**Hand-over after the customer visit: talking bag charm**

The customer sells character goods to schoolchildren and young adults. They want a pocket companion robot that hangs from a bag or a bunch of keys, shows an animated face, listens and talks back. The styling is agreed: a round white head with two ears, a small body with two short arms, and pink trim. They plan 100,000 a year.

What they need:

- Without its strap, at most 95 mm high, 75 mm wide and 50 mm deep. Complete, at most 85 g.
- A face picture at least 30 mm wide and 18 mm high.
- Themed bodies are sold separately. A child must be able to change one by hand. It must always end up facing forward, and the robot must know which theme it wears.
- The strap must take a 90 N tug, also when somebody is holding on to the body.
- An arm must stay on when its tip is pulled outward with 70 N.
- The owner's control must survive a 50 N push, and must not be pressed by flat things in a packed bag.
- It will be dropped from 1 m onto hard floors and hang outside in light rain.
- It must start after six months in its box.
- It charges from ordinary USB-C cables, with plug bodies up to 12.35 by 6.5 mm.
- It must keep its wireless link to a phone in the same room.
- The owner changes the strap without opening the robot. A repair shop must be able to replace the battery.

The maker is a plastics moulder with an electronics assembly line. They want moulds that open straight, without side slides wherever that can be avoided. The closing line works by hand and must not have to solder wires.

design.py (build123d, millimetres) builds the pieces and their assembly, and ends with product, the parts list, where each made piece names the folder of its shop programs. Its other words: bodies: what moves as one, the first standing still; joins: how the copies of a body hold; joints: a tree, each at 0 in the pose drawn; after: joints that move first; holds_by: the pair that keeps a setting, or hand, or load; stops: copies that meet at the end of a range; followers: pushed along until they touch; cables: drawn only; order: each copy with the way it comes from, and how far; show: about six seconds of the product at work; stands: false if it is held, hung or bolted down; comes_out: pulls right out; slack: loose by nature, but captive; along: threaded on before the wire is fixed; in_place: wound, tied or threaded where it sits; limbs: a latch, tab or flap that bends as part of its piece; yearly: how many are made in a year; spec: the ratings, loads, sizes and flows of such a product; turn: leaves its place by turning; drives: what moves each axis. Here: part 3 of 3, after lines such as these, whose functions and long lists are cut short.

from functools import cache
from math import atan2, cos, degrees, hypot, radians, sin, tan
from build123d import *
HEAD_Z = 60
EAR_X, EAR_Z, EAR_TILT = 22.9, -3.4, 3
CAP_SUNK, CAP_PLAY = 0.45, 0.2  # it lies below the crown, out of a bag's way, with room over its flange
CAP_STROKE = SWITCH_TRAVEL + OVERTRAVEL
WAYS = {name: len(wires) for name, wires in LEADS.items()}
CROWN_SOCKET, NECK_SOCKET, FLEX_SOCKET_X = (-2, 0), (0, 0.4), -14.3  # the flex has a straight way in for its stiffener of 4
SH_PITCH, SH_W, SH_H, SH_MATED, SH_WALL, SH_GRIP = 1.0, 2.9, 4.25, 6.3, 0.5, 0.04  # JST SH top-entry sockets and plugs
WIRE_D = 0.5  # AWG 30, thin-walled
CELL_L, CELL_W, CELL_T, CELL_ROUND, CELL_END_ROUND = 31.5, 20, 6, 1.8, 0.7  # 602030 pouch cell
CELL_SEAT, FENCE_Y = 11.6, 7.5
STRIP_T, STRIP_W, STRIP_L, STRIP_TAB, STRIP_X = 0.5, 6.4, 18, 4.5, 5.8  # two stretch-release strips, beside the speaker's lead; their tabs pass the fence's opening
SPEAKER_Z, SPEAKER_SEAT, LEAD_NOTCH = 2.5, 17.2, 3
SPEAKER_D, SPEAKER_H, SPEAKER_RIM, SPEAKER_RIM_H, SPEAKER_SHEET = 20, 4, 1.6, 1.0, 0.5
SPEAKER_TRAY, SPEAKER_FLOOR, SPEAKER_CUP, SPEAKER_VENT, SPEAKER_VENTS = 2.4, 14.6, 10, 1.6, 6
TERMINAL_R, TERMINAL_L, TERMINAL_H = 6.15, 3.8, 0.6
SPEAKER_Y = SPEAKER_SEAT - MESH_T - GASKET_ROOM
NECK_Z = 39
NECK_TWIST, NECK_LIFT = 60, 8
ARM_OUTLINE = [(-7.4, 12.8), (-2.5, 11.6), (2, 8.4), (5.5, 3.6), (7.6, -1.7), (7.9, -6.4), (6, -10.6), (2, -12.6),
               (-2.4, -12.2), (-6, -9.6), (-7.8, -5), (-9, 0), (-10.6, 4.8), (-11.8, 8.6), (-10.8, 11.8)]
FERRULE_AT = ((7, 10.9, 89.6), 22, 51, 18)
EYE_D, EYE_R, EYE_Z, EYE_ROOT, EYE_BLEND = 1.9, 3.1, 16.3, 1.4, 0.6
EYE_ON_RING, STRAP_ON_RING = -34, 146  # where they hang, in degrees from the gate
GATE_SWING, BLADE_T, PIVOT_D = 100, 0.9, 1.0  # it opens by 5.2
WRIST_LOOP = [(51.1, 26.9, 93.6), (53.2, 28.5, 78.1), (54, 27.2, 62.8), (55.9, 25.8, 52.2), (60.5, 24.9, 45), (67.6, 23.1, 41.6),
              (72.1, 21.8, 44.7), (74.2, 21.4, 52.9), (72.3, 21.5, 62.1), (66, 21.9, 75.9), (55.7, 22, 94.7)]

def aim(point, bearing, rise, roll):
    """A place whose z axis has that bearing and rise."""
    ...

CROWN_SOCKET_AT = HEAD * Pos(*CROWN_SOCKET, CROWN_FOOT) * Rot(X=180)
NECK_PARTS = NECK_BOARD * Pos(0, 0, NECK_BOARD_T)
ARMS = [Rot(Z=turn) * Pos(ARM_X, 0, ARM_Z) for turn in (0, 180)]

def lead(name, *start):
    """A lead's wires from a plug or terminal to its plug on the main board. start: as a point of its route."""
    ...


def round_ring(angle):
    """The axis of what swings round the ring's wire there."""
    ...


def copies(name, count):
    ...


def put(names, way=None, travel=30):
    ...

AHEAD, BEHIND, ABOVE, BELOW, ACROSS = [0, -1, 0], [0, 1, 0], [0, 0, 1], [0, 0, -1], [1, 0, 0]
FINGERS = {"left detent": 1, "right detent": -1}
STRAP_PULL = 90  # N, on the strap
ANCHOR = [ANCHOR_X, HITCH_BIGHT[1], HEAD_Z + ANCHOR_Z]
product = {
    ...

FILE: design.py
    "followers": [
        {"joint": "switch", "between": ["Switch stem-1", "Button cap-1"], "toward": -1},
        *[{"joint": name, "between": [name, "Neck spigot-1"], "toward": -1} for name in FINGERS],
    ],
    "stops": [
        {"joint": "neck.turn", "at": 0, "between": ["Neck spigot-1", "Neck socket-1"]},
        {"joint": "neck.turn", "at": NECK_TWIST, "between": ["Neck spigot-1", "Neck socket-1"]},
        {"joint": "neck.slide", "at": 0, "between": ["Head front-1", "Collar-1"]},
        {"joint": "button", "at": -CAP_PLAY, "between": ["Button cap-1", "Crown-1"]},
        {"joint": "button", "at": CAP_STROKE, "between": ["Button cap-1", "Crown board-1"]},
    ],
    # Supply: USB-C 5 V, 0.65 A, through a resettable 1 A fuse and past a surge diode, by the neck lead to the charger (150 mA) and, through a low-leakage diode, to the system rail.
    # Cell 3.7 V, 0.5 A in peaks, by the cell lead, whose white wire is the thermistor's; a FET puts it on the system rail when USB is off.
    # System rail: class-D amplifier, 0.25 A, set to 0.4 W, and the speaker by the speaker lead; regulator to 3.3 V, 0.6 A.
    # The button, by the crown lead, works an on/off controller on the system rail, which enables the regulator; so does USB, to show the charge.
    # The processor holds it on and lets go after a long press; held for 10 s, the button cuts the power by itself. Off, the cell gives 7 uA.
    # 3.3 V: processor and radio, motion sensor, coding resistors; display and backlight by the flex; microphone and touch electrode by the crown lead.
    # The body's two coding resistors reach the processor by the contact pins, each past an ESD diode, and the neck lead. There is no motor and no stop button.
    "cables": [
        *lead("Crown", (CROWN_SOCKET_AT * Pos(0, 0, SH_MATED)).position, BELOW),
        *lead("Neck", (NECK_PARTS * Pos(*NECK_SOCKET, SH_MATED)).position, ABOVE),
        *lead("Speaker", (0, SPEAKER_Y - SPEAKER_TRAY - SPEAKER_SHEET - TERMINAL_H - WIRE_D / 2, HEAD_Z + SPEAKER_Z + TERMINAL_R), ABOVE),
        *lead("Cell", (CELL_L / 2, CELL_SEAT - STRIP_T - CELL_T / 2, HEAD_Z + EAR_Z), ACROSS, BELOW),
    ],
    "order": [
        put("Body rear-1"),
        *[step for k, way in ((1, AHEAD), (2, BEHIND)) for step in (
            {"group": f"arm {k}", "steps": [put(f"Arm socket half-{k}"), put(f"Arm pin half-{k}", way, 10)]}, put(f"@arm {k}", AHEAD, 15))],
        {"group": "socket", "steps": [put("Coding board-1"), put("Neck socket-1", ABOVE, 5)]},
        put("@socket", AHEAD, 20),
        put("Body front-1", AHEAD),
        put("Collar-1", ABOVE, 20),
        {"group": "head", "steps": [
            put("Head front-1"),
            put("Window-1", AHEAD, 10),
            # The flex is plugged in on the bench, with board and display lying side by side; the board is then folded over onto the carrier
            {"group": "screen", "steps": [
                put("Carrier-1"), put("Display gasket-1", AHEAD, 10), put("Display-1", AHEAD, 10),
                {"group": "main board", "steps": [put("Main board-1"), put(["Flex socket-1", *[f"{name} lead socket-1" for name in WAYS]], BEHIND, 10)]},
                put("@main board", BEHIND, 15),
                {"put": ["Display flex-1"], "in_place": "threaded"}]},  # it comes bonded to the display
            put("@screen", BEHIND, 20),
            put(["Short screw-3", "Short screw-4"], BEHIND, 15),
            {"group": "crown", "steps": [
                put("Crown-1"), put(["Button cap-1", "Microphone boot-1"], BELOW, 10),
                {"group": "crown board", "steps": [put("Crown board-1"), put(["Switch body-1", "Switch stem-1"], ABOVE, 5), put("Crown lead socket-2", BELOW, 5)]},
                put("@crown board", BELOW, 10), put("Crown lead plug-2", BELOW, 10)]},
            put("@crown", BEHIND, 20),
            {"group": "spigot", "steps": [
                put("Neck spigot-1"),
                {"group": "neck board", "steps": [put("Neck board-1"), put(["USB socket-1", "Neck lead socket-2"], ABOVE, 5), put(["Contact housing-1", *copies("Contact pin", 3)], BELOW, 5)]},
                put("@neck board", ABOVE, 15), put(copies("Short screw", 2), ABOVE, 10), put("Neck lead plug-2", ABOVE, 10)]},
            put("@spigot", BEHIND, 20),
            put([f"{name} lead plug-1" for name in WAYS], BEHIND, 10),  # each goes in on its lead, just before the back is shut
            {"group": "back", "steps": [
                put("Head rear-1"), put("Anchor plug-1", AHEAD, 15),
                put("Speaker mesh-1", AHEAD, 20), put("Speaker gasket-1", AHEAD, 20), put(["Speaker basket-1", "Speaker cone-1"], AHEAD, 20),
                put("Cell tray-1", AHEAD, 20), put(copies("Cell strip", 2), AHEAD, 15), put(["Cell-1", "Cell protection-1"], AHEAD, 15), put("Cell block-1", AHEAD, 10),
                *[step for k in (1, 2) for step in ({"group": f"ear {k}", "steps": [put(f"Ear-{k}"), put(f"Ear inset-{k}", AHEAD, 10)]}, put(f"@ear {k}", AHEAD, 10))]]},
            put("@back", BEHIND),
            put(copies("Screw", 4), BEHIND)]},
        {**put("@head", ABOVE, 15), "turn": {"at": [0, 0, NECK_Z], "axis": ABOVE, "angle": NECK_TWIST}},
        # The strap set is made up aside, with ferrule and sleeve moulded onto their cords, and is hitched on last, through its own bight
        put(["Ring-1", "Ring link-1"], ABOVE, 15),
        {"put": ["Ferrule-1"], "along": "Ring-1"},  # eye and strap are clipped in through the gate
        {"put": ["Hanger loop-1"], "in_place": "threaded"},
        {"group": "strap", "steps": [put("Strap-1"), {"put": ["Strap crimp-1"], "along": "Strap-1"}, put("Sleeve-1", ABOVE, 15)]},
        {"put": ["@strap"], "along": "Ring-1"},
    ],
    "show": [
        {"move": {"button": CAP_STROKE}, "seconds": 0.4}, {"light": True, "seconds": 0.4}, {"move": {"button": 0}, "seconds": 0.3},
        {"move": {"gate": GATE_SWING}, "seconds": 0.5}, {"move": {"gate": 0}, "seconds": 0.3},
        {"move": {"hanger.turn": -30}, "seconds": 0.6}, {"move": {"hanger.turn": 0}, "seconds": 0.6},
        {"move": {"neck.turn": NECK_TWIST}, "seconds": 1}, {"move": {"neck.slide": NECK_LIFT}, "seconds": 0.8},
        {"move": {"neck.slide": 0}, "seconds": 0.7}, {"move": {"neck.turn": 0}, "seconds": 1},
    ],
    "spec": {
        "grams": 68,
        "volts": 3.7,
        "loads": [
            # The same pull runs through the whole strap set
            {"on": "Hanger loop-1", "newtons": STRAP_PULL, "way": ABOVE, "at": ANCHOR},
            {"on": "Ferrule-1", "newtons": STRAP_PULL, "way": list(aim(*FERRULE_AT).z_axis.direction), "at": list((aim(*FERRULE_AT) * Pos(0, 0, EYE_Z + EYE_R)).position)},
            {"on": "Ring-1", "newtons": STRAP_PULL, "way": list(Vector(round_ring(STRAP_ON_RING)["at"]) - Vector(round_ring(EYE_ON_RING)["at"])), "at": round_ring(STRAP_ON_RING)["at"]},
            {"on": "Strap-1", "newtons": STRAP_PULL, "way": BELOW, "at": list(WRIST_LOOP[5])},
            {"on": "Arm pin half-1", "newtons": 70, "way": ACROSS, "at": list((ARMS[0] * Pos(ARM_OUTLINE[6][0], 0, ARM_OUTLINE[6][1])).position)},  # at its tip
            {"on": "Button cap-1", "newtons": 50, "way": BELOW},
        ],
    },
}
